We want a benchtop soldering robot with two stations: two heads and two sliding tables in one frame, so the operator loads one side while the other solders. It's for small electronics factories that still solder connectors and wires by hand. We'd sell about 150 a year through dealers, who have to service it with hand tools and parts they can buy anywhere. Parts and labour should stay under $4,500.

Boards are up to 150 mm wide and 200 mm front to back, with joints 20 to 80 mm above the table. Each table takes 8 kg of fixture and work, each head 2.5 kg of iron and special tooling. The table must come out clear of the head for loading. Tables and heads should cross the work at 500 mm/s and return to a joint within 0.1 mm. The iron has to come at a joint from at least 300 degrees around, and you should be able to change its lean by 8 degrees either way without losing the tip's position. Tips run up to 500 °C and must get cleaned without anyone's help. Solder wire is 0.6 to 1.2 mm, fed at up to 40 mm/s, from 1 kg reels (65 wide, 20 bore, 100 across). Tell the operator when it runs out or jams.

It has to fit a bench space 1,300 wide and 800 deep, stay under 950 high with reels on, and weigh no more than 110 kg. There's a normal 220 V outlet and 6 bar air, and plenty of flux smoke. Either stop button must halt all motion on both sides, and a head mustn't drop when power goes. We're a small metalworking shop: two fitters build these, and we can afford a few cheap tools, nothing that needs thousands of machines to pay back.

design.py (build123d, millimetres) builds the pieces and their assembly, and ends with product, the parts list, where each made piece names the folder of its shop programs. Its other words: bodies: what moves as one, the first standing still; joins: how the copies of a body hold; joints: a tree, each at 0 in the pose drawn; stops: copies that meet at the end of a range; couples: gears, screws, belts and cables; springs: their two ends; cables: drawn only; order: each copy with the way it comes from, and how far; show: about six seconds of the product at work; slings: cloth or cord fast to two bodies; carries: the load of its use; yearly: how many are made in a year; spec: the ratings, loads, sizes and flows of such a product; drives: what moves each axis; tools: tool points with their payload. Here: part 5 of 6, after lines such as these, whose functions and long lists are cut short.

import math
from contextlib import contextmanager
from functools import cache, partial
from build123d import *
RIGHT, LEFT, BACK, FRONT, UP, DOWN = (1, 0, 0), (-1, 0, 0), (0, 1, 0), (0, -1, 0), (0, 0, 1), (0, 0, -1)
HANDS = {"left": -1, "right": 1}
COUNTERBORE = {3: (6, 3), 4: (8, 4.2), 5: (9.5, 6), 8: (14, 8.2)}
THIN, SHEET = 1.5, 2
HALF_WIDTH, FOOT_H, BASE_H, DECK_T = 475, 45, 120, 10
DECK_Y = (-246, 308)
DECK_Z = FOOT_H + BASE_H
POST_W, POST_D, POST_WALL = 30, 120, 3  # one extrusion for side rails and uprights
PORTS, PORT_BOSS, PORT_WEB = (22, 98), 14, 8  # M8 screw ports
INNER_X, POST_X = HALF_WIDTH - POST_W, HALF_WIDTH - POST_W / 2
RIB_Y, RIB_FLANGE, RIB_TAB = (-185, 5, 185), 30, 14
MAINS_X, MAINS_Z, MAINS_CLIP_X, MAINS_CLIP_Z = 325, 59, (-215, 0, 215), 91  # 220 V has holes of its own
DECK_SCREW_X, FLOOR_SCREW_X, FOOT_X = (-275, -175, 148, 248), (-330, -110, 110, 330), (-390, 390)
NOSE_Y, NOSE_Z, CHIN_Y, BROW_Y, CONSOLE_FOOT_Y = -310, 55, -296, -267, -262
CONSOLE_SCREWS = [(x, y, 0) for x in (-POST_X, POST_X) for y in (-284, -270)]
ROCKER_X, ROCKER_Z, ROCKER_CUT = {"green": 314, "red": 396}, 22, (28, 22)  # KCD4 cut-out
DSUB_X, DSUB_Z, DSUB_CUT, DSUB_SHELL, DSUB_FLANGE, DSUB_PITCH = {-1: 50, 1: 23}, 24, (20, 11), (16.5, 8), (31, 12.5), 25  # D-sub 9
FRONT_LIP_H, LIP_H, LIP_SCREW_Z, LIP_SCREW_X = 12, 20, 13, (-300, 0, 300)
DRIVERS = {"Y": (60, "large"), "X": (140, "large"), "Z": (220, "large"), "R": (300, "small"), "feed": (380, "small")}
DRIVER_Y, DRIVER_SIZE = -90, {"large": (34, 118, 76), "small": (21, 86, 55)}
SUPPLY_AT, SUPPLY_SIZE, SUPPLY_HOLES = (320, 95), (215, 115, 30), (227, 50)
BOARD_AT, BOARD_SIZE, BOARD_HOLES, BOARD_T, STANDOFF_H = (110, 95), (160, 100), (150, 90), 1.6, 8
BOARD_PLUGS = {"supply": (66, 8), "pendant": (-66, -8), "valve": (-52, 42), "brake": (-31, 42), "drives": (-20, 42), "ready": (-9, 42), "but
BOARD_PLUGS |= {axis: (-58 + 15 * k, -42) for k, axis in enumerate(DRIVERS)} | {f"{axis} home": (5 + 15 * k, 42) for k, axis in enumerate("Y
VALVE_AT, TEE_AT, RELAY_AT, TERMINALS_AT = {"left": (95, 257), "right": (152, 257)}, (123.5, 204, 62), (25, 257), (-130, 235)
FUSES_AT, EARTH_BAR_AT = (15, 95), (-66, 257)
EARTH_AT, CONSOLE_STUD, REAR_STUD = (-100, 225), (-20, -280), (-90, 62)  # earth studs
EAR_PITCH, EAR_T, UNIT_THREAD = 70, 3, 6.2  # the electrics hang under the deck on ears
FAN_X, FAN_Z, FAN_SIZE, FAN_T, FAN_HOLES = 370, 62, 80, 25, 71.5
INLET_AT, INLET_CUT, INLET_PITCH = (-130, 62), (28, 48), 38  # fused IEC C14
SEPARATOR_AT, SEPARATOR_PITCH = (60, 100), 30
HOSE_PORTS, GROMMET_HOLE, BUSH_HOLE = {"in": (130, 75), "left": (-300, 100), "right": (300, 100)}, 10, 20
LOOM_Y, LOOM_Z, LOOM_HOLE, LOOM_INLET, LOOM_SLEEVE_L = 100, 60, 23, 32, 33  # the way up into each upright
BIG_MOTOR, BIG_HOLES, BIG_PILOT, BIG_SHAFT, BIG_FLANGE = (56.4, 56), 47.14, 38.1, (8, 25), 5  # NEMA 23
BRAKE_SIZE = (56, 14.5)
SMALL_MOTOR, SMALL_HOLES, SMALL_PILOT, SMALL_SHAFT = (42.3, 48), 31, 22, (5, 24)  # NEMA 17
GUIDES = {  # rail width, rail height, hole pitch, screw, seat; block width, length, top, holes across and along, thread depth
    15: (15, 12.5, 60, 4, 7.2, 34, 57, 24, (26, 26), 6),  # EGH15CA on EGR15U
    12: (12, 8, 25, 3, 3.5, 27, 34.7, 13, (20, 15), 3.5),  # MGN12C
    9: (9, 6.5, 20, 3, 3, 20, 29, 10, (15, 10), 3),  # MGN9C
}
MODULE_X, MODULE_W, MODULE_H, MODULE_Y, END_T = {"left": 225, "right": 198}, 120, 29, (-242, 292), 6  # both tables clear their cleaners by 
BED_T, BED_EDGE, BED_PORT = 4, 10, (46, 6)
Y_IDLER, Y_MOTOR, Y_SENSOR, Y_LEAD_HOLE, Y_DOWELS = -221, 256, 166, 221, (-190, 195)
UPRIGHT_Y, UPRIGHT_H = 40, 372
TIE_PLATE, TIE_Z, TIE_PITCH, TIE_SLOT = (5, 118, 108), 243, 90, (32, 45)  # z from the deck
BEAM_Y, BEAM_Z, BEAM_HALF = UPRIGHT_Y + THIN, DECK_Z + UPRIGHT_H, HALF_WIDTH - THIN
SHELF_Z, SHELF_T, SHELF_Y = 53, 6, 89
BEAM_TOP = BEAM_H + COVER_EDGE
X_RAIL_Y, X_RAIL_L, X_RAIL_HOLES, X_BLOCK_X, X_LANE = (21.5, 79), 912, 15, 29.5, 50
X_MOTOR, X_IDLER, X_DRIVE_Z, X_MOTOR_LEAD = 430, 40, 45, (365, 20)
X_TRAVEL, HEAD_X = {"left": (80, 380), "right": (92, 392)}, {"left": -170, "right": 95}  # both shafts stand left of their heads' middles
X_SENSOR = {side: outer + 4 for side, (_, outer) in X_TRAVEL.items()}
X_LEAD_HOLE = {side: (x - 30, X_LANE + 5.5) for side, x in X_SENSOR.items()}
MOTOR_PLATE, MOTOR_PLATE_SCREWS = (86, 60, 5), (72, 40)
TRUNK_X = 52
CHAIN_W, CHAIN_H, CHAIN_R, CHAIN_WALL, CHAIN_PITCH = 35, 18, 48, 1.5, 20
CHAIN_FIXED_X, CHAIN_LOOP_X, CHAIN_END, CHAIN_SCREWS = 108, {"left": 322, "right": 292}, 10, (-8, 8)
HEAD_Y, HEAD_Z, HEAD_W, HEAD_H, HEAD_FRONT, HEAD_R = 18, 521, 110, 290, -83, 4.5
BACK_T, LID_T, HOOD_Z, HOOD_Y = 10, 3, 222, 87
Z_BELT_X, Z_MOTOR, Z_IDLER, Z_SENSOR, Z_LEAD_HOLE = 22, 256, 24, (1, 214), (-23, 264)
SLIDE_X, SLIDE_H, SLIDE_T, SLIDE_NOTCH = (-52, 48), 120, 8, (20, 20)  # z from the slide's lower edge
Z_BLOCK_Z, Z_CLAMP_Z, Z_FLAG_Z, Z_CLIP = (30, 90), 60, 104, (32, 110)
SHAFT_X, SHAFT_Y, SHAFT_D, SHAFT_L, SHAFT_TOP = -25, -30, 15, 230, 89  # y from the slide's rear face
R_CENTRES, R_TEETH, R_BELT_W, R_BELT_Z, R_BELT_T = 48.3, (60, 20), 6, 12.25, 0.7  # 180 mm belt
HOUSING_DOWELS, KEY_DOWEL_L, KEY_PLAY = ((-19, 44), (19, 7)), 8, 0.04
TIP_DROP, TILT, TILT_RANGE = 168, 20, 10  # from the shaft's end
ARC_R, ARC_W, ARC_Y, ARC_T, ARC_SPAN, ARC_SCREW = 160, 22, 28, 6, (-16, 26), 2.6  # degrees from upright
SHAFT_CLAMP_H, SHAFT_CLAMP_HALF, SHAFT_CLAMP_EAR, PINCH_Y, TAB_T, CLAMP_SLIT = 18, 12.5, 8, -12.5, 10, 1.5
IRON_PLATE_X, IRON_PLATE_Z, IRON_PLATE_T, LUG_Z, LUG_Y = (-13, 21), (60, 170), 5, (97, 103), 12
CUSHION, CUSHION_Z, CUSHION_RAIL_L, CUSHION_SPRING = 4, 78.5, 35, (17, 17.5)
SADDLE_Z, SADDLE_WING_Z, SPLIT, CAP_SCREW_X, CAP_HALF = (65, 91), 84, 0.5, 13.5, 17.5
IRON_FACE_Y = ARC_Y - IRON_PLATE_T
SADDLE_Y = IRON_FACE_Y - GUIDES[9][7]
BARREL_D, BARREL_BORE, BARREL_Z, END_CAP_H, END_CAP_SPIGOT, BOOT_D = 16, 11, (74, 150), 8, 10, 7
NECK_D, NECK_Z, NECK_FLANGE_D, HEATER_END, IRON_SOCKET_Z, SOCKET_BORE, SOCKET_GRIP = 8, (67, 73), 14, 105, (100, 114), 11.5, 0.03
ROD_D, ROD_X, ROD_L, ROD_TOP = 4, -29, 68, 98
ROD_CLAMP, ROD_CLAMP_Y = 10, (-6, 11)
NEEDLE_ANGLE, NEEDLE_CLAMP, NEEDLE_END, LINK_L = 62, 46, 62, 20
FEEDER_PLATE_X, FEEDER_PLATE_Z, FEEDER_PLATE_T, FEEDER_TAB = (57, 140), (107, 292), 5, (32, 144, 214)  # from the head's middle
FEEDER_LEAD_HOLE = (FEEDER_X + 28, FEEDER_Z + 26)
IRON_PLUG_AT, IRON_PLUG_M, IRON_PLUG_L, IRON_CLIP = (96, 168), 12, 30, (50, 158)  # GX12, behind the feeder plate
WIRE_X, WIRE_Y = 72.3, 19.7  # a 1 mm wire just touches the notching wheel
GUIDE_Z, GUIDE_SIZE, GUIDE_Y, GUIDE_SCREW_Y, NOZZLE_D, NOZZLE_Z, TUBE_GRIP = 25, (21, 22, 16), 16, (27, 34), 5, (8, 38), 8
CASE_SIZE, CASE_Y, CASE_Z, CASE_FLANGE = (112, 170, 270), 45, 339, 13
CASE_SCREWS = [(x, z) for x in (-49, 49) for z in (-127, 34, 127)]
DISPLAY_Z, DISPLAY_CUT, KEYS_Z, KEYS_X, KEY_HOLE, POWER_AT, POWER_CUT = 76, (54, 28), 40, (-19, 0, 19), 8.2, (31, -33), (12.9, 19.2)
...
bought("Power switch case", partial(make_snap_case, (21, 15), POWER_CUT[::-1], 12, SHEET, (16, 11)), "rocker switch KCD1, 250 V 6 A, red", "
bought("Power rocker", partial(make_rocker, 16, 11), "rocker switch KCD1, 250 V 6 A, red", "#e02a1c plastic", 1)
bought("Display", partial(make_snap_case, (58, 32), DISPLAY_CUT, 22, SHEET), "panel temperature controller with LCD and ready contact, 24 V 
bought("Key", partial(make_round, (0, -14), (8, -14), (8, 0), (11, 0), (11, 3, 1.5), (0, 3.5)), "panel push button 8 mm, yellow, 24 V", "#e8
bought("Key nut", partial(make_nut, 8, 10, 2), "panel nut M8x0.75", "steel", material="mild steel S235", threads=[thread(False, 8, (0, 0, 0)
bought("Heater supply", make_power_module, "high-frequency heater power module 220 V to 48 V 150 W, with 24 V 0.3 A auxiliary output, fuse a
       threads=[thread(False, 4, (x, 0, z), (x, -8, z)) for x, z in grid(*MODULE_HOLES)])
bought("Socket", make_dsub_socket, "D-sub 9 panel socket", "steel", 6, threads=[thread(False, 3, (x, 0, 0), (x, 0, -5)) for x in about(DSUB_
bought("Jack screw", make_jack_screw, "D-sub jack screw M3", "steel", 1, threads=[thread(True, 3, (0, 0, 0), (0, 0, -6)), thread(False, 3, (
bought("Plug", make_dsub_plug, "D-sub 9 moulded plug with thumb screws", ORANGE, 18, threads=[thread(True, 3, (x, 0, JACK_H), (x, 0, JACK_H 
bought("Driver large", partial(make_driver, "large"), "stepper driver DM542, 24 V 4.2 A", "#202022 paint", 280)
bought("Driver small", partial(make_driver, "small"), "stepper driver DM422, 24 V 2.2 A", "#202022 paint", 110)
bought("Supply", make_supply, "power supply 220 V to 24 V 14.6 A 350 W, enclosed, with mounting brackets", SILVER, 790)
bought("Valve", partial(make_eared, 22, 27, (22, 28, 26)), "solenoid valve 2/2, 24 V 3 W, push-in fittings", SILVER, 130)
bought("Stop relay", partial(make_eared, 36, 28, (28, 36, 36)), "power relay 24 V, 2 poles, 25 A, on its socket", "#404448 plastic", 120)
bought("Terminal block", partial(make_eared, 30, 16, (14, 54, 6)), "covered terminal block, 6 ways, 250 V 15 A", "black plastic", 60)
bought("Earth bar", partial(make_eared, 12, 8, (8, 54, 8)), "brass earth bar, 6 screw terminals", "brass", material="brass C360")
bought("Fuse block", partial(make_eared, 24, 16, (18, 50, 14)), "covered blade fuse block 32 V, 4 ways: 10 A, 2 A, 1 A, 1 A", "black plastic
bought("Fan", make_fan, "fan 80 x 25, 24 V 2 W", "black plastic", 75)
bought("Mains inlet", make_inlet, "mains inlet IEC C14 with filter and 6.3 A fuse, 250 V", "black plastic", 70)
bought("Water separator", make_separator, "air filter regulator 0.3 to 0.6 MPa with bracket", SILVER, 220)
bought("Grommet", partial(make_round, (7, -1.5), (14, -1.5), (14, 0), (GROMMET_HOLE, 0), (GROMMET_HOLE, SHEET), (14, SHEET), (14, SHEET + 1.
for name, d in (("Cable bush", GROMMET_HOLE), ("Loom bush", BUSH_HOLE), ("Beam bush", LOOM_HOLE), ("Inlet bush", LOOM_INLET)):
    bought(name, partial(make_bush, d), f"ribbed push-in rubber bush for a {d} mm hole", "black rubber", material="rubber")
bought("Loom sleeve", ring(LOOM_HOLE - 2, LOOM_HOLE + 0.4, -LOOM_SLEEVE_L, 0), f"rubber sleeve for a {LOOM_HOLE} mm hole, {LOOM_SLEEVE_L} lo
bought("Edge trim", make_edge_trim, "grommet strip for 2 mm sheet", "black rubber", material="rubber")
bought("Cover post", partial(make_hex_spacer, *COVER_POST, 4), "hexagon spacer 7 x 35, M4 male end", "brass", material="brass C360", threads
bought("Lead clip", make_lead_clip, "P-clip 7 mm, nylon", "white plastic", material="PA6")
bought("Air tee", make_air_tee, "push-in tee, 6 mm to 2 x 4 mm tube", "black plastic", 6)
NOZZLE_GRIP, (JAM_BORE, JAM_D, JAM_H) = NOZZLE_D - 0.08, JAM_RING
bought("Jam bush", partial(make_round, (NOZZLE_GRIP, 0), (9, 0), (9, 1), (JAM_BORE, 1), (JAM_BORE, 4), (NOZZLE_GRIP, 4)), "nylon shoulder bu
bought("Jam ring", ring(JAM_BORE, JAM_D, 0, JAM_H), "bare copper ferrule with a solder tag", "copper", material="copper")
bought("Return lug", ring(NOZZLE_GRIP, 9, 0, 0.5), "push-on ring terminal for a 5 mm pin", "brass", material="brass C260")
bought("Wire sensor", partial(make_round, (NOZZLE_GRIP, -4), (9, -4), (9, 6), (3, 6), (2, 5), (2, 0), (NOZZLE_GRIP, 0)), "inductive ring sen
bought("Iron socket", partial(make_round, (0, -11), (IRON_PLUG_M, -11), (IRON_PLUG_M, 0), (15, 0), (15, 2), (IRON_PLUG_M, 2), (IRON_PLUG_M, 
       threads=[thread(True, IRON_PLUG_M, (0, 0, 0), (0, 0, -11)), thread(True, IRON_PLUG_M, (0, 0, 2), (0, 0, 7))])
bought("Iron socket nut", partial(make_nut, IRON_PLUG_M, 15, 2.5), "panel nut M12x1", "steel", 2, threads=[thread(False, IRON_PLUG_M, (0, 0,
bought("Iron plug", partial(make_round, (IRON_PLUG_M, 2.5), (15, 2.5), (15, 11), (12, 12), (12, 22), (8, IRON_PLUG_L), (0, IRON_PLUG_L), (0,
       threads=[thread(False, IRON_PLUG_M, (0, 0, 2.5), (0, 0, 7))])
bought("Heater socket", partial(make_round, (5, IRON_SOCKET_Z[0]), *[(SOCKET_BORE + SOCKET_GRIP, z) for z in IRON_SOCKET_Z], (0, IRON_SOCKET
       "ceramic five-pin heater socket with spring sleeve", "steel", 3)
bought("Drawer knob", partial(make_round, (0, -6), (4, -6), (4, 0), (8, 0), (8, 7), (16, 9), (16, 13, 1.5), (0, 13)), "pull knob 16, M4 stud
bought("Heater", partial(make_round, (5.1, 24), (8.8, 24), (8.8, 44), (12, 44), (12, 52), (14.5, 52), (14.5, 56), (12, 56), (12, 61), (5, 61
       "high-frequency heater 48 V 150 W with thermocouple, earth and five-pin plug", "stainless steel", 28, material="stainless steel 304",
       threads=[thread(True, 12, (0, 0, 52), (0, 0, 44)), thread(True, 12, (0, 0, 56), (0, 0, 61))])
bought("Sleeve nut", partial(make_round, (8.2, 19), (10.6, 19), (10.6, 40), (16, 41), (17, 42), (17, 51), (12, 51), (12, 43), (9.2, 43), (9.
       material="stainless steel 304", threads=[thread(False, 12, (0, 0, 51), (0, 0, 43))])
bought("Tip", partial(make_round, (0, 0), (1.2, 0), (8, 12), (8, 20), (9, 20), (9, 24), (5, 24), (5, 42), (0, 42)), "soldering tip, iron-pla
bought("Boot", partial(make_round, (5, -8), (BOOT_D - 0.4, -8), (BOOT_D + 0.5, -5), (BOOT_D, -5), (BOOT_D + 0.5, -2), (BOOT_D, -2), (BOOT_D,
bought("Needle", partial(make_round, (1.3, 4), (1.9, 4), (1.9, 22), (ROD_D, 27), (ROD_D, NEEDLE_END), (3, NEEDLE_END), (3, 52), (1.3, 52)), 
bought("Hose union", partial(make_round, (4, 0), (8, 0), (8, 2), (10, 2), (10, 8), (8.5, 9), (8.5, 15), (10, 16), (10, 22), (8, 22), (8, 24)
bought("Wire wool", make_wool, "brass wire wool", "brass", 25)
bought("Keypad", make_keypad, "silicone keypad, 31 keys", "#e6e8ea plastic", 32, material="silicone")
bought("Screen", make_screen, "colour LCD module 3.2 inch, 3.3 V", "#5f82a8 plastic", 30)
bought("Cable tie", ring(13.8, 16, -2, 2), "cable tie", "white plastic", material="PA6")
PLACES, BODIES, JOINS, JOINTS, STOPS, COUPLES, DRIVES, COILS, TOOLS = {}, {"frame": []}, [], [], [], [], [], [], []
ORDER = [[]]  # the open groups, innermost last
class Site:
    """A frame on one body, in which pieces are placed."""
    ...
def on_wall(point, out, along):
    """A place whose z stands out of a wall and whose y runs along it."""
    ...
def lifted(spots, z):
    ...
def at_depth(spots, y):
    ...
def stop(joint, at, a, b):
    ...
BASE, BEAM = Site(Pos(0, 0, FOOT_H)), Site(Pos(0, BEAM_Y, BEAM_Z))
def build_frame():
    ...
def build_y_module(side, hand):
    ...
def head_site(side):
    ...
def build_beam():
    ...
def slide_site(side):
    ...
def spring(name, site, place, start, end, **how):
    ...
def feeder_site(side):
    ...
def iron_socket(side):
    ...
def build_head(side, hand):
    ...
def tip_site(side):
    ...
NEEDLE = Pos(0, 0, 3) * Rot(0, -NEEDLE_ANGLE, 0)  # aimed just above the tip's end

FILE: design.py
def build_iron(side, spindle):
    mount = tip_site(side)
    arc = mount.joint(f"{side} tilt", "hinge", f"{side} arc", BACK, (0, ARC_Y, 0), range=[-TILT_RANGE, TILT_RANGE])
    tilt, plate = JOINTS[-1], arc.at(Rot(0, TILT, 0))
    iron = plate.joint(f"{side} cushion", "slide", f"{side} iron", UP, (0, SADDLE_Y, CUSHION_Z), range=[0, CUSHION])
    guide = on_wall((0, IRON_FACE_Y, CUSHION_Z), FRONT, UP)
    with mount.bench(f"{side} iron mount", DOWN, 30):
        clamp = mount.fit("Shaft clamp")
        mount.dowels([(-SHAFT_CLAMP_HALF, 0, TIP_DROP + SHAFT_CLAMP_H / 2)], LEFT, clamp, KEY_DOWEL_L, length=KEY_DOWEL_L)
        mount.dowels(at_depth(GROOVE_PINS, ARC_Y), BACK, clamp, GROOVE_PIN_GRIP, length=KEY_DOWEL_L)
        bow = arc.fit("Arc", BACK)
        bolts = mount.screws("Cap", 4, 20, at_depth(ARC_BOLTS, ARC_Y - TAB_T), BACK)
        mount.several("Nut M4", BACK, [facing(p, BACK) for p in at_depth(ARC_BOLTS, ARC_Y + ARC_T)], 20)
        back = plate.fit("Iron plate", FRONT)
        plate.screws("Sunk", 4, 10, at_depth(ARC_BOLTS, IRON_FACE_Y), BACK)
        plate.fit("Cushion rail", FRONT, guide)
        plate.screws("Cap", 3, 8, [(0, IRON_FACE_Y - GUIDES[9][4], z) for z in row(2, GUIDES[9][2], CUSHION_Z)], BACK)
        runner = iron.fit("Cushion block", DOWN, guide)
        saddle = iron.fit("Iron saddle", FRONT)
        iron.screws("Cap", 3, 6, at_depth(block_screws(9, [(0, CUSHION_Z)]), SADDLE_Y - SADDLE_SEAT), BACK)
        spring("Cushion spring", plate, Pos(*CUSHION_SPRING, SADDLE_WING_Z), iron.body, plate.body, side=RIGHT)
        limit = iron.screws("Cap", 3, 25, [(*CUSHION_SPRING, LUG_Z[1])], DOWN)[0]
        with iron.bench(f"{side} iron", FRONT):
            barrel = iron.fit("Iron barrel")
            JOINS.append([iron.fit("Heater socket", UP, travel=60), barrel, "press"])
            iron.fit("Heat break", DOWN, travel=30)
            iron.fit("Heater", DOWN)
            tip = iron.fit("Tip", DOWN)
            iron.fit("Sleeve nut", DOWN)
            end_cap = iron.fit("Iron end cap", UP, Pos(0, 0, BARREL_Z[1]))
            for h in (-1, 1):
                iron.screws("Set", 3, 3, [(h * ((SOCKET_BORE - 0.1) / 2 + 3), 0, END_CAP_SCREW_Z)], (-h, 0, 0))
            iron.pressed("Boot", [(0, 0, BARREL_Z[1] + END_CAP_H)], UP, end_cap)
        cap = iron.fit("Iron cap", FRONT)
        iron.screws("Cap", 3, 16, [(x, COUNTERBORE[3][1] - CAP_T, CUSHION_Z) for x in about(2 * CAP_SCREW_X)], BACK)
        iron.fit("Needle rod", DOWN, Pos(ROD_X, 0, ROD_TOP - ROD_L))
        needle_x, _, needle_z = (NEEDLE * Pos(0, 0, NEEDLE_CLAMP)).position
        rod_z = needle_z + math.sqrt(LINK_L**2 - (ROD_X - needle_x) ** 2)
        iron.fit("Rod clamp", DOWN, Pos(ROD_X, 0, rod_z), 20)
        link = Plane(origin=((ROD_X + needle_x) / 2, ROD_CLAMP_Y[1], (rod_z + needle_z) / 2), x_dir=(ROD_X - needle_x, 0, rod_z - needle_z), z_dir=BACK)
        iron.fit("Needle link", BACK, link.location)
        iron.fit("Rod clamp", FRONT, NEEDLE * Pos(0, 0, NEEDLE_CLAMP))
        iron.screws("Cap", 3, 6, at_depth([(ROD_X, rod_z), (needle_x, needle_z)], ROD_CLAMP_Y[1] + SHEET), FRONT)
        iron.at(NEEDLE).fit("Needle")
        iron.screws("Cap", 3, 6, at_depth([(ROD_X, SADDLE_MID), (ROD_X, rod_z), (needle_x, needle_z)], -ROD_D / 2 - 6), BACK)
    mount.screws("Cap", 4, 16, [(SHAFT_CLAMP_EAR, PINCH_Y, TIP_DROP + SHAFT_CLAMP_H / 2)], LEFT)
    JOINS.extend([[clamp, spindle, "clamp"], [saddle, barrel, "clamp"], [cap, barrel, "clamp"]])
    tilt["holds_by"] = [clamp, bow]
    stop(f"{side} tilt", TILT_RANGE, bow, bolts[0])
    stop(f"{side} tilt", -TILT_RANGE, bow, bolts[1])
    stop(f"{side} cushion", 0, limit, back)
    stop(f"{side} cushion", CUSHION, runner, back)
    TOOLS.append({"on": tip, "at": iron.point(), "payload_kg": 2.5})


def snap_in(site, names, panel):
    JOINS.append([site.step([site.copy(name) for name in names], UP, 50)[0], panel, "snap"])


def dsub_socket(site, wall):
    """The site lies on the wall's outer face."""
    site.fit("Socket", DOWN, Pos(0, 0, -wall), 15)
    site.several("Jack screw", UP, [Pos(x, 0, 0) for x in about(DSUB_PITCH)], 20)


def console_socket(hand):
    return BASE.at(on_wall((hand * DSUB_X[hand], CHIN_Y, DSUB_Z), FRONT, UP))


def earth_stud(site, spot, way, sheet, t):
    """Its head lies flush in the sheet's far face, at spot; the paint is masked under the washer."""
    stud = site.at(facing(spot, way))
    stud.pressed("Earth stud", [(0, 0, 0)], UP, sheet, DOWN)
    for name, z in (("Toothed washer", t), ("Earth lug", t + 0.5), ("Nut M4", t + 1.3)):
        stud.fit(name, UP, Pos(0, 0, z), 14)


def build_console():
    panel = BASE.at(PANEL.location)
    with BASE.bench("console", FRONT):
        console = BASE.fit("Console")
        earth_stud(BASE, (*CONSOLE_STUD, 0), UP, console, THIN)
        for hand in (-1, 1):
            for is_stop, switch, nut in ((False, "Push button", "Button nut"), (True, "Stop button", "Stop nut")):
                panel.several(switch, UP, [Pos(x, 0, 0) for x in panel_places(hand, is_stop)], 50)
                panel.several(nut, DOWN, [facing((x, 0, -THIN), DOWN) for x in panel_places(hand, is_stop)], 40)
            for colour, x in ROCKER_X.items():
                snap_in(BASE.at(on_wall((hand * x, CHIN_Y, ROCKER_Z), FRONT, UP)), [f"Switch case {colour}", f"Rocker {colour}"], console)
            dsub_socket(console_socket(hand), THIN)
    BASE.screws("Button", 4, 8, CONSOLE_SCREWS, UP)


def hanging(x, y, turn=0):
    """A place under the deck, z down."""
    return Pos(x, y, BASE_H - DECK_T) * Rot(0, 180, turn)


def build_electrics():
    """Everything hangs from the deck and is wired there, with the base open from below; the floor only covers it."""
    rear, roof = BASE.at(Pos(0, DECK_Y[1], 0)), BASE_H - DECK_T
    BASE.fit("Air tee", BACK, Pos(*TEE_AT), 130)
    with rear.bench("rear panel", BACK):
        panel = rear.fit("Rear panel")
        for m, spots in REAR_NUTS.items():
            rear.pressed(f"Clinch nut M{m}", at_depth(spots, 0), FRONT, panel)
        earth_stud(rear, *at_depth([REAR_STUD], SHEET), FRONT, panel, SHEET)
        rear.several("Fan", FRONT, [on_wall((h * FAN_X, 0, FAN_Z), FRONT, UP) for h in (-1, 1)])
        rear.screws("Button", 4, 35, at_depth(fan_screws(), SHEET), FRONT)
        rear.several("Nut M4", FRONT, [facing(p, FRONT) for p in at_depth(fan_screws(), -FAN_T)], 15)
        rear.fit("Mains inlet", BACK, on_wall((INLET_AT[0], SHEET, INLET_AT[1]), BACK, UP))
        rear.screws("Button", 3, 6, at_depth(REAR_NUTS[3], SHEET + 2.5), FRONT)
        rear.fit("Water separator", BACK, Pos(SEPARATOR_AT[0], SHEET, SEPARATOR_AT[1]))
        rear.screws("Button", 4, 6, at_depth(REAR_NUTS[4], SHEET + 2), FRONT)
        rear.several("Grommet", BACK, [facing(p, BACK) for p in at_depth(HOSE_PORTS.values(), 0)], 20)
    rear.screws("Button", 8, 16, [(x, SHEET, z) for x in (-POST_X, POST_X) for z in PORTS], FRONT)
    pair = lambda x, y: [hanging(h * x, y, 180 * (h > 0)) for h in (-1, 1)]
    units = {"Supply": pair(*SUPPLY_AT), "Valve": [hanging(*p) for p in VALVE_AT.values()], "Stop relay": pair(*RELAY_AT), "Fuse block": pair(*FUSES_AT),
             "Terminal block": [hanging(*TERMINALS_AT, 90)], "Earth bar": [hanging(*EARTH_BAR_AT)]}
    units |= {f"Driver {size}": [place for x, kind in DRIVERS.values() if kind == size for place in pair(x, DRIVER_Y)] for size in DRIVER_SIZE}
    for name, places in units.items():
        BASE.several(name, DOWN, places, BASE_H)
    BASE.screws("Button", 4, 8, lifted(unit_screws(), roof - EAR_T), UP)
    BASE.several("Standoff", DOWN, [hanging(*p) for p in pair_of(BOARD_AT, BOARD_HOLES)], BASE_H)
    BASE.several("Motion board", DOWN, [hanging(h * BOARD_AT[0], BOARD_AT[1]) * Pos(0, 0, STANDOFF_H) for h in (-1, 1)], BASE_H)
    BASE.screws("Button", 3, 6, lifted(pair_of(BOARD_AT, BOARD_HOLES), roof - STANDOFF_H - BOARD_T), UP)
    BASE.several("Foot", DOWN, [Pos(x, y - RIB_FLANGE / 2, SHEET) for x in FOOT_X for y in RIB_Y[::2]], 30)
    with BASE.bench("floor", DOWN, 80):
        floor = BASE.fit("Floor")
        rear.pressed("Clinch nut M4", [(x, -SHEET, LIP_SCREW_Z) for x in LIP_SCREW_X], FRONT, floor)
        earth_stud(BASE, (*EARTH_AT, 0), UP, floor, SHEET)
    BASE.screws("Button", 4, 6, [(x, y - RIB_FLANGE / 2, 0) for x in FLOOR_SCREW_X for y in RIB_Y], UP)
    rear.screws("Button", 4, 6, [(x, SHEET, LIP_SCREW_Z) for x in LIP_SCREW_X], FRONT)


def case_site(hand):
    return Site(Pos(hand * (HALF_WIDTH + CASE_SIZE[0] / 2), CASE_Y, CASE_Z))


def build_controller(side, hand):
    case, outward, (w, d, _) = case_site(hand), (hand, 0, 0), CASE_SIZE
    face = lambda x, z, along=UP: case.at(on_wall((x, 0, z), FRONT, along))

    def fit_out(half, wall):
        for y, way in ((CASE_INSIDE[0] + THIN, BACK), (CASE_INSIDE[1] - THIN, FRONT)):
            case.pressed("Clinch nut M3", [(x, y, z) for x, z in CASE_SCREWS if x * wall > 0], way, half)
        earth_stud(case, (wall * w / 2, *CASE_STUD), (-wall, 0, 0), half, THIN)

    with case.bench(f"{side} controller", outward):
        inner = case.fit(f"Case inner half {side}")
        fit_out(inner, -hand)
        case.pressed("Clinch nut M4", [(hand * (THIN - w / 2), *p) for p in CASE_BOLTS], outward, inner)
        case.pressed("Loom bush", [(hand * (THIN - w / 2), LOOM_Y - CASE_Y, DECK_Z + TIE_Z - CASE_Z)], outward, inner)
        with case.bench(f"{side} controller side", outward):
            fit_out(case.fit("Case outer half", place=Pos(0, d / 2, 0) * Rot(0, 0, 180 * (hand < 0)) * Pos(0, -d / 2, 0)), hand)
        with case.bench(f"{side} controller back", BACK):
            case.fit("Case back", place=Pos(0, d - SHEET, 0))
            case.fit("Heater supply", FRONT, Pos(0, d - SHEET, MODULE_Z))
            case.several("Toothed washer", BACK, [facing((x, d, MODULE_Z + z), BACK) for x, z in grid(*MODULE_HOLES)], 10)  # they earth the back
            case.screws("Button", 4, 8, [(x, d + 0.5, MODULE_Z + z) for x, z in grid(*MODULE_HOLES)], FRONT)
        case.screws("Button", 3, 6, at_depth(CASE_SCREWS, d), FRONT)
        with case.bench(f"{side} controller front", FRONT):
            front = case.fit("Case front")
            earth_stud(case, *at_depth([FRONT_STUD], 0), BACK, front, SHEET)
            snap_in(face(0, DISPLAY_Z), ["Display"], front)
            snap_in(face(*POWER_AT, LEFT), ["Power switch case", "Power rocker"], front)
            case.several("Key", FRONT, [facing((x, 0, KEYS_Z), FRONT) for x in KEYS_X], 30)
            case.several("Key nut", BACK, [facing((x, SHEET, KEYS_Z), BACK) for x in KEYS_X], 30)
        case.screws("Button", 3, 6, at_depth(CASE_SCREWS, 0), BACK)
    tie = Site(Pos(hand * (INNER_X - TIE_PLATE[0] / 2), UPRIGHT_Y + POST_D / 2, DECK_Z + TIE_Z))
    tie.fit("Tie plate", (-hand, 0, 0))
    tie.screws("Cap", 4, 40, [(-hand * TIE_PLATE[0] / 2, y, z) for y, z in grid(PORTS[1] - PORTS[0], TIE_PITCH)], outward)


def cleaner_site(side):
    return Site(Pos(CLEANER_X[side], CLEANER_Y, SHELF_TOP + CLEANER_FOOT_T))


def air_nozzle_site(side):
    """z runs from the nozzle's mouth to its hose."""
    hand = HANDS[side]
    clamp = cleaner_site(side).at(Pos(STAND_X, STAND_ROD_Y, AIR_NOZZLE_Z) * Rot(0, 0, -hand * AIR_NOZZLE_TURN))
    return clamp, clamp.at(on_wall((-hand * 18, CROSS_PITCH, 0), (hand, 0, 0), UP))


def build_cleaner(side, hand):
    bar, box, inward = Site(Pos(hand * BAR_X, 0, BAR_Z)), cleaner_site(side), (-hand, 0, 0)
    bar.fit("Shelf bar", inward, travel=40)
    bar.screws("Cap", 5, 25, [(-hand * BAR_SIZE[0] / 2, UPRIGHT_Y + v, 0) for v in PORTS], (hand, 0, 0))
    stand, (clamp, nozzle) = box.at(Pos(STAND_X, 0, STAND_Z)), air_nozzle_site(side)
    drawer = box.joint(f"{side} drawer", "slide", f"{side} dross drawer", BACK, (0, DRAWER_Y[1], DUCT_TOP), range=[0, DRAWER_Y[1] - DRAWER_Y[0]], comes_out=True)
    Site().fit("Cleaner shelf", FRONT, Pos(0, 0, SHELF_TOP - CLEANER_SHELF_T / 2) * Rot(0, 180 * (hand < 0), 0), 200)
    bar.screws("Cap", 4, 16, [(0, y, SHELF_TOP - BAR_Z) for y in SHELF_SCREW_Y], DOWN)
    with box.bench(f"{side} cleaner", FRONT, 200):
        tube = box.fit("Cleaner box")
        box.fit("Cleaner back", BACK, Pos(0, CLEANER_SIZE[1] - CLEANER_END_T, 0))
        JOINS.append([box.fit("Hose duct", FRONT, travel=150), tube, "rests"])
        front = box.fit("Cleaner front", FRONT)
        box.fit("Cleaner foot", DOWN)
        box.screws("Sunk", 3, 12, [(0, y, -CLEANER_FOOT_T) for y in CLEANER_SCREW_Y], UP)
        stand.fit("Nozzle stand", FRONT)
        box.screws("Cap", 3, 25, at_depth(STAND_SCREWS, -STAND_SIZE[1]), BACK)
        stand.fit("Stand rod", UP, Pos(0, STAND_ROD_Y, -STAND_SIZE[2] / 2))
        stand.screws("Cap", 3, 6, [(0, STAND_ROD_Y - ROD_D / 2 - 6, 0)], BACK)
        with clamp.bench(f"{side} air nozzle", UP, 50):
            clamp.fit("Cross clamp")
            pipe = nozzle.fit("Air nozzle", DOWN, travel=40)
            clamp.screws("Cap", 3, 6, [(0, CROSS_PITCH + ROD_D / 2 + 6, 0)], FRONT)
            nozzle.pressed("Hose union", [(0, 0, AIR_NOZZLE_L - 10)], UP, pipe)  # its collet grips the tube
        clamp.screws("Cap", 3, 6, [(0, -ROD_D / 2 - 6, 0)], BACK)
    for spot in lifted(CLEANER_FOOT_SCREWS, 0):
        box.screws("Button", 3, 8, [spot], DOWN)
    with drawer.bench(f"{side} drawer", BACK, 150):
        pan = drawer.fit("Dross drawer")
        drawer.fit("Drawer knob", BACK, facing((0, DRAWER_Y[1], KNOB_Z), BACK), 20)
        drawer.fit("Nut M4", FRONT, facing((0, DRAWER_Y[1] - THIN, KNOB_Z), FRONT), 15)
        JOINS.append([drawer.fit("Wire wool", UP, travel=60), pan, "rests"])
    stop(f"{side} drawer", 0, pan, front)


def pendant_site(side):
    x, y, turn = PENDANT_AT[side]
    return Site(Pos(x, y, DECK_Z) * Rot(0, 0, turn))


def pendant_socket(side):
    return pendant_site(side).at(on_wall((0, 0, PENDANT_SOCKET_Z), FRONT, UP))


def build_pendant(side, hand):
    pendant, socket = pendant_site(side), pendant_socket(side)
    with pendant.bench(f"{side} pendant", UP, 40):
        pendant.fit("Pendant top")
        for name in ("Keypad", "Screen"):
            pendant.fit(name, DOWN, Pos(0, 0, PENDANT_BOARD_Z + BOARD_T))
        pendant.fit("Pendant board", DOWN, Pos(0, 0, PENDANT_BOARD_Z))
        socket.fit("Socket", FRONT, Pos(0, 0, -PENDANT_SOCKET_WALL))
        bottom = pendant.fit("Pendant bottom", DOWN)
        pendant.screws("Tapping", 2.9, 13, lifted(PENDANT_SCREWS, PENDANT_SEAT_Z), UP)
        ORDER[-1][-1]["travel"] = PENDANT_H
        socket.several("Jack screw", UP, [Pos(x, 0, 0) for x in about(DSUB_PITCH)], 20)
        socket.fit("Plug")
    JOINS.append([bottom, "Deck-1", "rests"])
    console_socket(hand).fit("Plug")


build_frame()
for side, hand in HANDS.items():
    build_y_module(side, hand)
build_beam()
for side, hand in HANDS.items():
    build_head(side, hand)
build_console()
build_electrics()
for side, hand in HANDS.items():
    build_controller(side, hand)
    build_cleaner(side, hand)
    build_pendant(side, hand)

# ================================================================ cables and hoses
# Earth: from the inlet to a stud on the rear panel and on to the earth bar under the deck. From the bar one wire each goes to console and floor, and one up each upright
#   to the stud in the controller's case, which serves its other wall, its front, and through the heater module the tip. Ribs and serrated washers bond rails, uprights and beam.
# Rails: 220 V from the fused inlet (6.3 A) to the terminal block; it is clipped to the rear rib and crosses the ribs in bushed holes of its own. For each station:
#   220 V, 2 A: red rocker, then the station's supply.
#   220 V, 1 A: green rocker, then up the upright to the controller's own rocker and its heater module (48 V, 150 W, to the iron through the plug behind the feeder).
#   24 V, 0.3 A from that module's auxiliary output: the display with its keys. It reads the thermocouple in the iron's lead and sets the module's power.
#   24 V, 14.6 A from the supply to the fuse block. 10 A: through one pole of the station's stop relay, the five drivers and the Z brake (0.3 A, behind its own 0.5 A fuse on the motion board). 2 A: motion board. 1 A: fan. 1 A: stop loop.
#   5 V, 0.5 A from the motion board: pendant, with RS-232, through the D-sub socket and the orange cable.
# Motors: X, Y and Z (2.8 A) each on a DM542, R and feed (1.5 A) each on a DM422; step and direction come from the motion board.
#   Y's cable stays in the base, X's runs up the upright, and those of Z, its brake, R and feed go on through the beam and the drag chain.
# Inputs of the motion board: home sensors X, Y, Z and R, each beside its motor's cable; five panel buttons; the stop relay's second pole; the display's ready contact;
#   and in one cable from the feeder the wire-out sensor and the jam ring, which buckled wire joins to ground through the outlet nozzle and its return lug.
# Outputs: the air valve of the tip cleaner, and the Z brake, which is released only while the Z driver holds.
# Plugs on the motion board that fit each other have one pin-out: JST PH for drivers, pendant, stop and ready; XH for valve, sensors, feeder and buttons; VH for the drive rail; Micro-Fit for the brake.
# Stop: each relay is held in through one closed contact of each mushroom, so either mushroom cuts all ten drivers, and both Z brakes close (136 N at the belt). There are no encoders.
CABLES, WORLD = [], Site()
LEAD, EARTH, HOSE, PENDANT_CABLE_D = "black rubber", "#7ab82e plastic", "#eef0ee plastic", 6
LANES = {"Z": (0, 2.4), "R": (-5, 2.4), "feed": (5, 2.4), "iron": (0, -2.7), "Z home": (-4.3, -2.7), "R home": (4.3, -2.7), "X": (0, 7.2), "X home": (0, -6.7),
         "feeder": (7.2, -1.2), "brake": (-7.2, -1.2), "earth": (-3.6, -6.2), "ready": (3.6, -6.2)}

ROOF_Z, TRUNK_Z, MAINS_LANES = DECK_Z - DECK_T, FOOT_H + LOOM_Z - 4, {"feed": (0, 3.6), "supply": (-2.8, -2.6), "heater": (2.8, -2.6)}
VALVE_PORT_Z = ROOF_Z - 14
COIL_AT, COIL_ACROSS, COIL_UP, COIL_TURNS = {"left": (-76, -362, 108), "right": (83, -372, 100)}, (-60, 20, 10), (0, 42, 42), 2

UNION_RUN = [(272, 244, 226), (306, 213, 212)]  # the right hose has a union here
LEFT_HOSE = [(-440, 336, 145), (-440, 336, 187), (-420, 215, 180)]


def along(site, *points):
    return [(site.body, Vector(site.point(p))) for p in points]


def add_cable(d, finish, through):
    CABLES.append({"d": d, "finish": finish, "through": [[body, [round(v, 2) for v in p], [round(v, 3) for v in way.normalized()]] for body, p, way in through]})


def laid(path, d):
    """Straight runs between the corners of path, each bent at three and a half diameters where there is room."""
    legs = [b[1] - a[1] for a, b in zip(path, path[1:])]
    through = [(*path[0], legs[0])]
    for k, ((body, p), a, b) in enumerate(zip(path[1:], legs, legs[1:])):
        room = min(a.length * (0.49 if k else 0.95), b.length * (0.49 if k < len(legs) - 2 else 0.95))
        back = min(3.5 * d * math.tan(math.radians(a.get_angle(b)) / 2), room)
        through += [(body, p - a.normalized() * back, a), (body, p + b.normalized() * back, b)] if back > 1 else [(body, p, a)]
    return through + [(*path[-1], legs[-1])]


def hung(path):
    """A free curve through the points of path."""
    ways = [(b[1] - a[1]).normalized() for a, b in zip(path, path[1:])]
    return [(*spot, a + b) for spot, a, b in zip(path, ways[:1] + ways, ways + ways[-1:])]


def wire(d, *paths, finish=LEAD):
    add_cable(d, finish, laid(sum(paths, []), d))


def trunk(side, lane):
    """The corners of one lane from the base up the upright, along the beam and through the drag chain to the head."""
    hand, (across, out), y = HANDS[side], LANES[lane], BEAM_Y + X_LANE
    cell, low, high = BEAM_Z + 25, BEAM_Z + BEAM_TOP + CHAIN_H / 2, BEAM_Z + BEAM_TOP + 2 * CHAIN_R - CHAIN_H / 2
    bend = [(CHAIN_LOOP_X[side] + 38.6 * math.sin(a), y, (low + high) / 2 - 38.6 * math.cos(a)) for a in (k * math.pi / 6 for k in range(7))]
    middle = [(INNER_X - 40, LOOM_Y, TRUNK_Z), (POST_X + 0.4, LOOM_Y, TRUNK_Z), (POST_X + 0.4, LOOM_Y, cell), (POST_X - 150, y, cell), (TRUNK_X, y, cell), (TRUNK_X, y, low + 8),
              (TRUNK_X + 38, y, low + 8), (CHAIN_FIXED_X + 8, y, low), *bend, (abs(HEAD_X[side]) - CHAIN_END - 2, y, high)]
    normals = [Vector(a[2] - b[2], 0, b[0] - a[0]).normalized() for a, b in zip(middle, middle[1:])]
    shifted = [Vector(p) + (a + b) * (out / (1 + a.dot(b))) for p, a, b in zip(middle, normals[:1] + normals, normals + normals[-1:])]
    return [(f"{side} head" if k >= len(middle) - 2 else "frame", Vector(hand * p.X, p.Y + across, p.Z)) for k, p in enumerate(shifted)]


def earth_bar(y):
    return EARTH_BAR_AT[0], EARTH_BAR_AT[1] + y, ROOF_Z - 16


def wire_station(side, hand):
    base = lambda *points: along(WORLD, *[(hand * x, y, z) for x, y, z in points])
    head, slide, iron = head_site(side), slide_site(side), tip_site(side).at(Rot(0, TILT, 0), f"{side} iron")
    on_head = lambda *points: along(head, *points)
    mirrored = lambda *points: along(head, *[(hand * x, y, z) for x, y, z in points])
    terminal = lambda axis, y: (DRIVERS[axis][0] + DRIVER_SIZE[DRIVERS[axis][1]][0] / 4, DRIVER_Y + y, ROOF_Z - DRIVER_SIZE[DRIVERS[axis][1]][2])
    board = lambda plug, x=0: (BOARD_AT[0] - hand * (BOARD_PLUGS[plug][0] + x), BOARD_AT[1] + BOARD_PLUGS[plug][1], ROOF_Z - STANDOFF_H - BOARD_T)
    supply = lambda y: (SUPPLY_AT[0] - SUPPLY_SIZE[0] / 2 + 8, SUPPLY_AT[1] + y, ROOF_Z - 18)
    fuse = lambda y: (FUSES_AT[0], FUSES_AT[1] + y, ROOF_Z - 30)
    leave = lambda p, z: (p, (*p[:2], z))
    reach = lambda p, z: ((*p[:2], z), p)
    into_trunk = lambda lane: [(body, p + Vector(-hand * 22, 0, 0)) for body, p in trunk(side, lane)[:1]]
    through_ribs = lambda lane, *ys: [(MAINS_X + MAINS_LANES[lane][0], y, FOOT_H + MAINS_Z + MAINS_LANES[lane][1]) for y in ys]
    chain_z, (front, middle, rear) = CHAIN_ARM_Z + CHAIN_H / 2, RIB_Y

    # mains
    block_x, clipped = hand * (TERMINALS_AT[0] + 6 * hand), (rear + SHEET + CLIP_AXIS[1], FOOT_H + MAINS_CLIP_Z + CLIP_AXIS[0])
    red, green = ((ROCKER_X[colour], CHIN_Y + 25, FOOT_H + ROCKER_Z) for colour in ("red", "green"))
    wire(6, base((block_x, TERMINALS_AT[1] - 15, clipped[1]), (block_x, *clipped), (270, *clipped), (MAINS_X, 250, clipped[1]), *through_ribs("feed", 250, front - 28),
                 (red[0] + 7, -218, 98), (red[0] + 7, -240, red[2]), (red[0] + 7, *red[1:])))
    wire(5, base((red[0] - 7, *red[1:]), (red[0] - 7, -245, red[2]), (green[0] + 7, -245, red[2]), (green[0] + 7, *green[1:])))
    wire(5, base((red[0] - 7, red[1], red[2] + 2), (red[0] - 7, -232, red[2] + 2), *through_ribs("supply", front - 38, 50), *reach(supply(-20), 104)))
    case, case_x, case_z = case_site(hand), HALF_WIDTH + CASE_SIZE[0] / 2, DECK_Z + TIE_Z
    up_to_case = lambda lane, z, x: trunk(side, lane)[1:2] + base((POST_X - LANES[lane][1], LOOM_Y + LANES[lane][0], z), (x, LOOM_Y + 1.6 * LANES[lane][0], z))
    power = (hand * case_x + POWER_AT[0], CASE_Y + 19, CASE_Z + POWER_AT[1] + 5)
    wire(5, base((green[0] - 7, *green[1:]), (green[0] - 7, -236, green[2]), *through_ribs("heater", front - 26, 70)), into_trunk("iron"), up_to_case("iron", case_z - 2.4, case_x),
         along(WORLD, (power[0], 82, case_z - 44), (power[0], 82, power[2]), power))
    for y in (front + 60, middle - 60):
        WORLD.fit("Cable tie", place=facing((hand * MAINS_X, y, FOOT_H + MAINS_Z), BACK), in_place="tied")
    module_y, module_top = CASE_SIZE[1] - SHEET - MODULE_SIZE[1], MODULE_Z + MODULE_SIZE[2] / 2
    wire(4, along(case, (POWER_AT[0], 19, POWER_AT[1] - 5), (POWER_AT[0], 33, POWER_AT[1] - 5), (0, 33, POWER_AT[1] - 40), (0, module_y, POWER_AT[1] - 40)))
    for d, x in ((4, 0), (3, 7), (3, 14)):  # 24 V for the display, its power setting, and the thermocouple
        wire(d, along(case, (hand * x, 22, DISPLAY_Z + 5), (hand * x, 100, DISPLAY_Z + 5), (hand * x, 100, module_top)))
    for x in KEYS_X:
        wire(3, along(case, (x, 14, KEYS_Z), (x, 34, KEYS_Z), (x, 34, DISPLAY_Z - 8), (x, 22, DISPLAY_Z - 8)))

    # earth
    (stud_y, stud_z), (stud_x, front_z), lug_x = CASE_STUD, FRONT_STUD, CASE_SIZE[0] / 2 - THIN - 1.7
    in_case = lambda *points: along(case, *[(hand * x, y, z) for x, y, z in points])
    wire(3, along(WORLD, *leave(earth_bar(-12 + 4.5 * hand), 80), (hand * 60, rear + 22, 80)), base((60, 146, 80), (340, 146, 84)), into_trunk("earth"), up_to_case("earth", case_z, HALF_WIDTH + 24),
         in_case((-30, 52, stud_z), (-lug_x, stud_y - 18, stud_z), (-lug_x, stud_y - 4.5, stud_z)), finish=EARTH)
    wire(3, in_case((-lug_x, stud_y + 4.5, stud_z), (-lug_x, stud_y + 35, stud_z), (lug_x, stud_y + 35, stud_z), (lug_x, stud_y + 4.5, stud_z)), finish=EARTH)
    wire(3, in_case((-lug_x, stud_y, stud_z + 4.5), (-lug_x, stud_y, stud_z + 26), (-25, stud_y, stud_z + 26), (-25, stud_y, module_top)), finish=EARTH)
    wire(3, in_case((-lug_x, stud_y, stud_z - 4.5), (-lug_x, stud_y, 22), (-lug_x + 4, 30, 22)), along(case, (stud_x, SHEET + 1.7, 22), (stud_x, SHEET + 1.7, front_z + 4.5)), finish=EARTH)

    # 24 V, the stop circuit and the panel
    relay = lambda x, y: (RELAY_AT[0] + x, RELAY_AT[1] + y, ROOF_Z - 64)
    behind = lambda x, depth: tuple(PANEL.from_local_coords((x, 0, -depth)) + Vector(0, 0, FOOT_H))
    stop_x, buttons = panel_places(1, True)[0], panel_places(1, False)
    wire(5, base(*leave(supply(20), 98), *reach(fuse(20), 98)))
    wire(4, base(*leave(fuse(0), 108), *reach(board("supply"), 108)))
    wire(5, base(*leave(fuse(10), 88), (26, 160, 88), (26, rear + 30, 88), (26, 225, 66), *reach(relay(7, -12), 66)))
    wire(5, base(*leave(relay(7, 0), 60), (44, rear + 40, 60), (44, rear + 14, 82), (44, middle - 14, 82), (52, -45, 60), *reach(terminal("Y", 0), 60)))
    for a, b in zip(DRIVERS, list(DRIVERS)[1:]):
        wire(4, base(*leave(terminal(a, 6), 62), *reach(terminal(b, 0), 62)))
    wire(3, base(*leave(terminal("Z", 12), 66), (188, -30, 66), (188, middle - 14, 90), (188, 120, 90), *reach(board("drives"), 112)))
    wire(3, base(*leave(fuse(-10), 76), (FAN_X - 40, 128, 76), (FAN_X, 160, 84), (FAN_X, 250, 84), (FAN_X, DECK_Y[1] - FAN_T, FOOT_H + FAN_Z - 38)))
    wire(3, base(*leave(fuse(-20), 104), (24, 40, 104), (24, front - 20, 104), behind(stop_x - 4, 72), behind(stop_x - 4, 32)))
    wire(4, base(behind(stop_x, 32), behind(stop_x, 62), (26, front - 28, 96), (26, rear + 20, 96), (14, 240, 72), *reach(relay(-7, 12), 70)))
    wire(3, base(*leave(relay(7, 12), 70), (54, rear + 40, 72), (54, rear + 14, 92), (54, 150, 98), *reach(board("stop"), 112)))
    for k, x in enumerate(buttons):
        wire(3, base(behind(x, 30), behind(x, 42 + 3 * k), (166 + 3 * k, front - 28, 116 - 2 * k), (166 + 3 * k, 25, 116 - 2 * k), *reach(board("buttons", 2.5 * k - 6.25), 116 - 2 * k)))
    wire(4, base((DSUB_X[hand], CHIN_Y + THIN + 10, FOOT_H + DSUB_Z), (DSUB_X[hand], -245, FOOT_H + DSUB_Z), (34, front - 24, 112), (34, 30, 112), *reach(board("pendant"), 116)))
    valve = VALVE_AT[side]
    wire(3, base(*leave(board("valve"), 90), *[({"left": 68, "right": 148}[side], y, 88) for y in (rear - 25, rear + 30)]), along(WORLD, (valve[0] - 17, rear + 48, 84), *reach((*valve, ROOF_Z - 53), 84)))
    for k, axis in enumerate(DRIVERS):  # step and direction
        wire(3, base(*leave(board(axis), 92), (134 + 4 * k, 25, 92), (134 + 4 * k, middle - 13, 92), (134 + 4 * k, -24, 68 - 3.2 * k), *reach(terminal(axis, -20), 68 - 3.2 * k)))

    # motors, brake and sensors
    module_x = MODULE_X[side]
    y_motor = (module_x, Y_MOTOR - BIG_MOTOR[0] / 2 - 1.5, ROOF_Z - BIG_MOTOR[1] + 8)
    wire(5, base(*leave(terminal("Y", 24), 59), (74, -34, 59), (74, middle - 16, 88), (74, 60, 88), (186, 150, y_motor[2]), (186, rear + 10, y_motor[2]), (module_x, rear + 22, y_motor[2]), y_motor))
    wire(3, base((module_x, Y_SENSOR + 3, DECK_Z + BED_T + 2), (module_x, Y_SENSOR + 24, DECK_Z + BED_T + 2), (module_x, Y_LEAD_HOLE, DECK_Z + BED_T + 13),
                 (module_x, Y_LEAD_HOLE, 116), (180, rear + 16, 116), (180, 165, 116), *reach(board("Y home"), 116)))
    to_trunk = lambda axis, x: base(*leave(terminal(axis, 24), 59), (x, -34, 59), (x, middle - 14, 88), (x, 50, 88)) + into_trunk(axis)
    from_board = lambda lane, k: base(*leave(board(lane), 119 - 3.2 * k), (330, 112 + 4 * k, 119 - 3.2 * k)) + into_trunk(lane)
    wire(3, from_board("ready", 5), up_to_case("ready", case_z, HALF_WIDTH + 24), in_case((-18, 58, DISPLAY_Z + 5), (-18, 22, DISPLAY_Z + 5)))
    x_motor = (X_MOTOR - BIG_MOTOR[0] / 2 - 1.5, BEAM_Y + MODULE_W + MOTOR_PLATE[2] + BIG_MOTOR[1] - 8, BEAM_Z + X_DRIVE_Z)
    lead_x, lead_z = X_MOTOR_LEAD[0], BEAM_Z + X_MOTOR_LEAD[1]
    wire(5, to_trunk("X", 262), trunk(side, "X")[1:3], base((lead_x, LOOM_Y + 4, lead_z - 2), (lead_x, BEAM_Y + MODULE_W + 22, lead_z), (lead_x, *x_motor[1:]), x_motor))
    home_x, home_y, shelf = X_LEAD_HOLE[side][0], BEAM_Y + X_LEAD_HOLE[side][1], BEAM_Z + SHELF_Z
    wire(3, from_board("X home", 0), trunk(side, "X home")[1:3], base((home_x, home_y, BEAM_Z + 34), (home_x, home_y, shelf + 10), (X_SENSOR[side] - 3, home_y, shelf + 2)))

    def through_back_plate(lane, x, z, turn):
        """Out of the chain, up under the hood and forward into the head."""
        y, hole_x, hole_z = CHAIN_Y + LANES[lane][0], Z_LEAD_HOLE[0] + x, Z_LEAD_HOLE[1] + z
        return trunk(side, lane)[1:-1] + mirrored((-turn, y, chain_z - LANES[lane][1]), (-turn, 38 + x, chain_z + 8)) + on_head((hole_x, 35 + x + z, HOOD_Z + 4), (hole_x, 35 + x + z, hole_z))

    z_motor = (Z_BELT_X - BIG_MOTOR[0] / 2 - 1.5, BACK_T + BIG_MOTOR[1] - 8, Z_MOTOR)
    over = [(34, CHAIN_Y + 4, HOOD_Z + 4), (-34, CHAIN_Y + 4, HOOD_Z + 4)] if hand < 0 else []
    wire(5, to_trunk("Z", 278), trunk(side, "Z")[1:-1], mirrored((-34, CHAIN_Y, chain_z - LANES["Z"][1])), on_head(*over, (-34, *z_motor[1:]), z_motor))
    brake, brake_y = (Z_BELT_X - BRAKE_SIZE[0] / 2, BACK_T + BIG_MOTOR[1] + BRAKE_SIZE[1] / 2, Z_MOTOR), CHAIN_Y + LANES["brake"][0]
    over = [(28, brake_y, HOOD_Z - 8), (-28, brake_y, HOOD_Z - 8)] if hand < 0 else []
    wire(3, from_board("brake", 4), trunk(side, "brake")[1:-1], mirrored((-28, brake_y, chain_z - LANES["brake"][1])), on_head(*over, (-28, *brake[1:]), brake))
    wire(3, from_board("Z home", 1), through_back_plate("Z home", 3.5, -3, 24), on_head((-17, -14, 261), (-12, -12, 240), (-10, -2, 226), (Z_SENSOR[0] - 5, -2, Z_SENSOR[1] + 3)))

    def to_slide(x, y):
        """A slack loop for the Z stroke, and down through the clip on the slide."""
        clip_x, clip_y = Z_CLIP[0] + CLIP_AXIS[0], -SLIDE_T - CLIP_AXIS[1] + y
        return on_head((x, -64 + y, 266), (x, -68 + y, 218), (clip_x, -62 + y, 222)) + along(slide, (clip_x, clip_y, Z_CLIP[1] + 24), (clip_x, clip_y, R_FLAG_Z))

    motor_side = SHAFT_X + R_CENTRES + SMALL_MOTOR[0] / 2
    wire(4, to_trunk("R", 370), through_back_plate("R", -3.5, 2, 30), to_slide(Z_LEAD_HOLE[0] - 3.5, -1.5), along(slide, (50, -20, 62), (50, SHAFT_Y, 34), (motor_side + 1.5, SHAFT_Y, 10)))
    wire(3, from_board("R home", 2), through_back_plate("R home", 3, 3.5, 42), to_slide(Z_LEAD_HOLE[0] + 3, 2), along(slide, (SHAFT_X + 20, -SLIDE_T - 1.6, R_FLAG_Z)))
    feed_x, feed_z = FEEDER_LEAD_HOLE
    wire(4, to_trunk("feed", 388), trunk(side, "feed")[1:-1], mirrored((-45, CHAIN_Y + 5, chain_z - LANES["feed"][1]), (-45, 40, feed_z - 5), (feed_x, 40, feed_z), (feed_x, 4, feed_z), (feed_x, -12, feed_z - 3)))
    feeder, ring_z, lug_z, behind_guides = feeder_site(side), GUIDE_SIZE[2] / 2 - GUIDE_Z + 5, -GUIDE_Z - GUIDE_SIZE[2] / 2 - 1.8, GUIDE_Y + GUIDE_SIZE[1] + 6
    fork = (hand * 63, behind_guides, lug_z - 16)
    wire(3, from_board("feeder", 3), trunk(side, "feeder")[1:-1], mirrored((-47, CHAIN_Y + LANES["feeder"][0], chain_z - LANES["feeder"][1]), (-47, 19, chain_z - 30), (60, 19, 140), (128, 19, 140), (128, 19, 68), (128, 2, 68)), along(feeder, fork))
    for z, radius in ((lug_z, 4.5), (ring_z, JAM_D / 2), (NOZZLE_Z[1] + 1, 4.5)):
        wire(2, along(feeder, fork, (fork[0], behind_guides, z), (hand * WIRE_X, behind_guides - 8, z), (hand * WIRE_X, WIRE_Y + radius, z)))

    # the iron's lead is fixed as far as the socket behind the feeder; from its plug it hangs free, as does the solder tube
    socket, held = iron_socket(side), (BACK_T + FEEDER_PLATE_T + CLIP_AXIS[1], IRON_CLIP[1] + CLIP_AXIS[0])
    wire(5, along(case, (hand * -10, 70, module_top), (hand * -10, 62, case_z - CASE_Z + 3)), base((HALF_WIDTH + 18, LOOM_Y, case_z + 3), (POST_X, LOOM_Y, case_z + 3)), trunk(side, "iron")[2:-1],
         mirrored((-39, CHAIN_Y, chain_z - LANES["iron"][1]), (-39, 28, chain_z - 18), (12, 28, 176), (IRON_CLIP[0] - 16, *held), (IRON_CLIP[0] + 10, *held)), along(socket, (0, 0, -19), (0, 0, -11)))
    free = {"left": [(-315, -10, 606), (-316, -30, 572), (-291, -30, 510), (-252, -48, 477), (-200, -62, 476), (-160, -48, 473), (-139, -39, 461)], "right": [(243, -10, 600), (250, -30, 558), (239, -30, 496), (233, -34, 430), (218, -36, 400), (192, -36, 424), (160, -36, 455)]}[side]
    top = BARREL_Z[1] + END_CAP_H
    carried = lambda points: [(head.body if p[2] > HEAD_Z else slide.body if math.dist(p[:2], iron.point()[:2]) > 72 else iron.body, Vector(p)) for p in points]
    add_cable(5, LEAD, hung(along(socket, (0, 0, IRON_PLUG_L), (0, 0, IRON_PLUG_L + 4)) + mirrored((147, 26, 152), (147, 10, 122)) + carried(free) + along(iron, (0, 0, top + 30), (0, 0, top + 16), (0, 0, top - 20), (0, 0, IRON_SOCKET_Z[1]))))
    free = {"left": [(-322, -30, 580), (-335, -34, 529), (-296, -36, 459), (-270, -40, 398), (-274, -46, 353), (-312, -48, 318), (-328, -40, 336), (-302, -32, 353), (-268, -36, 336)],
            "right": [(222, -26, 590), (193, -52, 486), (145, -62, 424), (60, -62, 403), (2, -46, 398), (-16, -38, 372), (-8, -36, 350)]}[side]
    outlet = along(feeder_site(side), *[(hand * WIRE_X, WIRE_Y, -z) for z in (NOZZLE_Z[1] - TUBE_GRIP, NOZZLE_Z[1] + 2, NOZZLE_Z[1] + 20)])
    needle = along(iron.at(NEEDLE), *[(0, 0, NEEDLE_END + z) for z in (12, 2, -9)])
    add_cable(3, HOSE, hung(outlet + carried(free) + needle))

    # air
    box, nozzle, (port_x, port_z) = cleaner_site(side), air_nozzle_site(side)[1], HOSE_PORTS[side]
    port_z, hose_x = port_z + FOOT_H, CLEANER_X[side] + HOSE_AT[0]
    hose = along(WORLD, (valve[0] + 6 * hand, valve[1] + 29, VALVE_PORT_Z), (valve[0] + 6 * hand, 301, VALVE_PORT_Z), (port_x - 34 * hand, 301, VALVE_PORT_Z), (port_x - 32 * hand, 266, VALVE_PORT_Z), (port_x, 266, port_z),
                 (port_x, 336, port_z), *([(port_x, 336, DECK_Z + 22), *UNION_RUN] if hand > 0 else LEFT_HOSE), (hose_x, 135, box.point((0, 0, HOSE_AT[1]))[2]))
    hose += along(box, (HOSE_AT[0], -10, HOSE_AT[1]))
    loop = along(box, (HOSE_AT[0], -10, HOSE_AT[1]), (HOSE_AT[0] + hand * 8, -36, 9), (hand * 40, -64, 22), (hand * 54, -78, 58)) + along(nozzle, *[(0, 0, AIR_NOZZLE_L + z) for z in (34, 16, 4)])
    add_cable(4, HOSE, laid(hose, 4) + hung(loop)[1:])

    # the pendant's cable, coiled and tied
    middle, across, up = Vector(COIL_AT[side]), Vector(COIL_ACROSS[0] * hand, *COIL_ACROSS[1:]), Vector(COIL_UP)
    normal = across.cross(up).normalized() * hand
    coil = []
    for a in (k * math.pi / 4 for k in range(8 * COIL_TURNS + 3)):  # the turns lie side by side and twist part of the way round each other
        spoke, spread = across * -math.cos(a) - up * math.sin(a), 4 + 2.5 * (1 - math.cos(a))
        coil.append(tuple(middle + spoke + (spoke.normalized() * math.cos(a / 3) + normal * math.sin(a / 3)) * spread))
    ends = [along(site, (0, 0, PLUG_L), (hand * 0.7, -sag / 8, PLUG_L + 9), (hand * 6, -sag, PLUG_L + run)) for site, sag, run in ((pendant_socket(side), 10, 22), (console_socket(hand), 0, 36))]
    add_cable(PENDANT_CABLE_D, ORANGE, hung(ends[0] + along(WORLD, *coil) + ends[1][::-1]))
    WORLD.fit("Cable tie", place=facing(middle - across, up), in_place="tied")
    wire(3, along(pendant_site(side), (0, PENDANT_WALL + 10, PENDANT_SOCKET_Z), (0, PENDANT_PLUG_Y, PENDANT_SOCKET_Z - 2), (0, PENDANT_PLUG_Y, PENDANT_BOARD_Z)))


for side, hand in HANDS.items():
    wire_station(side, hand)
start, end = (Vector(p) for p in UNION_RUN)
WORLD.fit("Hose union", place=facing((start + end) / 2, end - start) * Pos(0, 0, -12))
inlet = (INLET_AT[0], DECK_Y[1] + SHEET - 40, FOOT_H + INLET_AT[1])
wire(6, along(WORLD, inlet, (inlet[0], TERMINALS_AT[1] - 3, inlet[2]), (inlet[0], TERMINALS_AT[1] - 3, ROOF_Z - 22)))
(stud_x, stud_y, stud_z), lug_z = (REAR_STUD[0], DECK_Y[1] - 1.7, FOOT_H + REAR_STUD[1]), FOOT_H + SHEET + 1.7
wire(3, along(WORLD, (inlet[0] + 9, inlet[1], inlet[2] - 14), (inlet[0] + 9, inlet[1] - 14, inlet[2] - 14), (stud_x - 8, inlet[1] - 14, inlet[2] - 24), (stud_x, stud_y, stud_z - 24), (stud_x, stud_y, stud_z - 4.5)), finish=EARTH)
wire(3, along(WORLD, (stud_x + 4.5, stud_y, stud_z), (earth_bar(0)[0], stud_y, stud_z), (*earth_bar(22)[:2], stud_z), earth_bar(22)), finish=EARTH)
wire(3, along(WORLD, earth_bar(12), (*earth_bar(12)[:2], 66), (EARTH_AT[0], 298, 60), (EARTH_AT[0], EARTH_AT[1] + 22, lug_z), (EARTH_AT[0], EARTH_AT[1] + 4.5, lug_z)), finish=EARTH)
wire(3, along(WORLD, earth_bar(2), (*earth_bar(2)[:2], 104), (-62, RIB_Y[2] + 20, 104), (-36, RIB_Y[2] - 40, 88), (-36, RIB_Y[0] - 30, 88), (CONSOLE_STUD[0], CONSOLE_STUD[1], 84),
              (CONSOLE_STUD[0] + 26, CONSOLE_STUD[1], 72), (CONSOLE_STUD[0] + 22, CONSOLE_STUD[1], lug_z - 0.5), (CONSOLE_STUD[0] + 4.5, CONSOLE_STUD[1], lug_z - 0.5)), finish=EARTH)
behind_stop = lambda hand, depth: tuple(PANEL.from_local_coords((panel_places(hand, True)[0] + 4 * hand, 0, -depth)) + Vector(0, 0, FOOT_H))
wire(4, along(WORLD, behind_stop(-1, 32), behind_stop(-1, 100), behind_stop(1, 100), behind_stop(1, 32)))
air_x, air_z, (tee_x, tee_y, tee_z) = HOSE_PORTS["in"][0], HOSE_PORTS["in"][1] + FOOT_H, Vector(TEE_AT) + Vector(0, 0, FOOT_H)
separator = (SEPARATOR_AT[0] + 28, DECK_Y[1] + SHEET + 22, FOOT_H + SEPARATOR_AT[1] - 25)
wire(6, along(WORLD, separator, (air_x, separator[1], air_z), (air_x, 280, air_z), (tee_x, 240, tee_z), (tee_x, tee_y + 6, tee_z)), finish=HOSE)
left, right = ([(x, y - 29, VALVE_PORT_Z), (x, tee_y, VALVE_PORT_Z), (x, tee_y, tee_z)] for x, y in VALVE_AT.values())
wire(4, along(WORLD, *left, *right[::-1]), finish=HOSE)

@cache
def piece(name):
    return PIECES[name][0]()


def copies(name):
    return [place * piece(name) for place in PLACES[name]]


if __name__ == "__main__":
    assembly = Compound(children=[
        *copies("Deck"),  # Deck
        *copies("Rib"),  # Rib
        *copies("Clinch nut M4"),  # Clinch nut M4
        *copies("Clinch nut M8"),  # Clinch nut M8
        *copies("Loom bush"),  # Loom bush
        *copies("Edge trim"),  # Edge trim
        *copies("Clinch nut M3"),  # Clinch nut M3
        *copies("Lead clip"),  # Lead clip
        *copies("Side rail left"),  # Side rail left
        *copies("Inlet bush"),  # Inlet bush
        *copies("Slot spacer"),  # Slot spacer
        *copies("Cheek"),  # Cheek
        *copies("Loom sleeve"),  # Loom sleeve
        *copies("Upright left"),  # Upright left
        *copies("Bonding washer"),  # Bonding washer
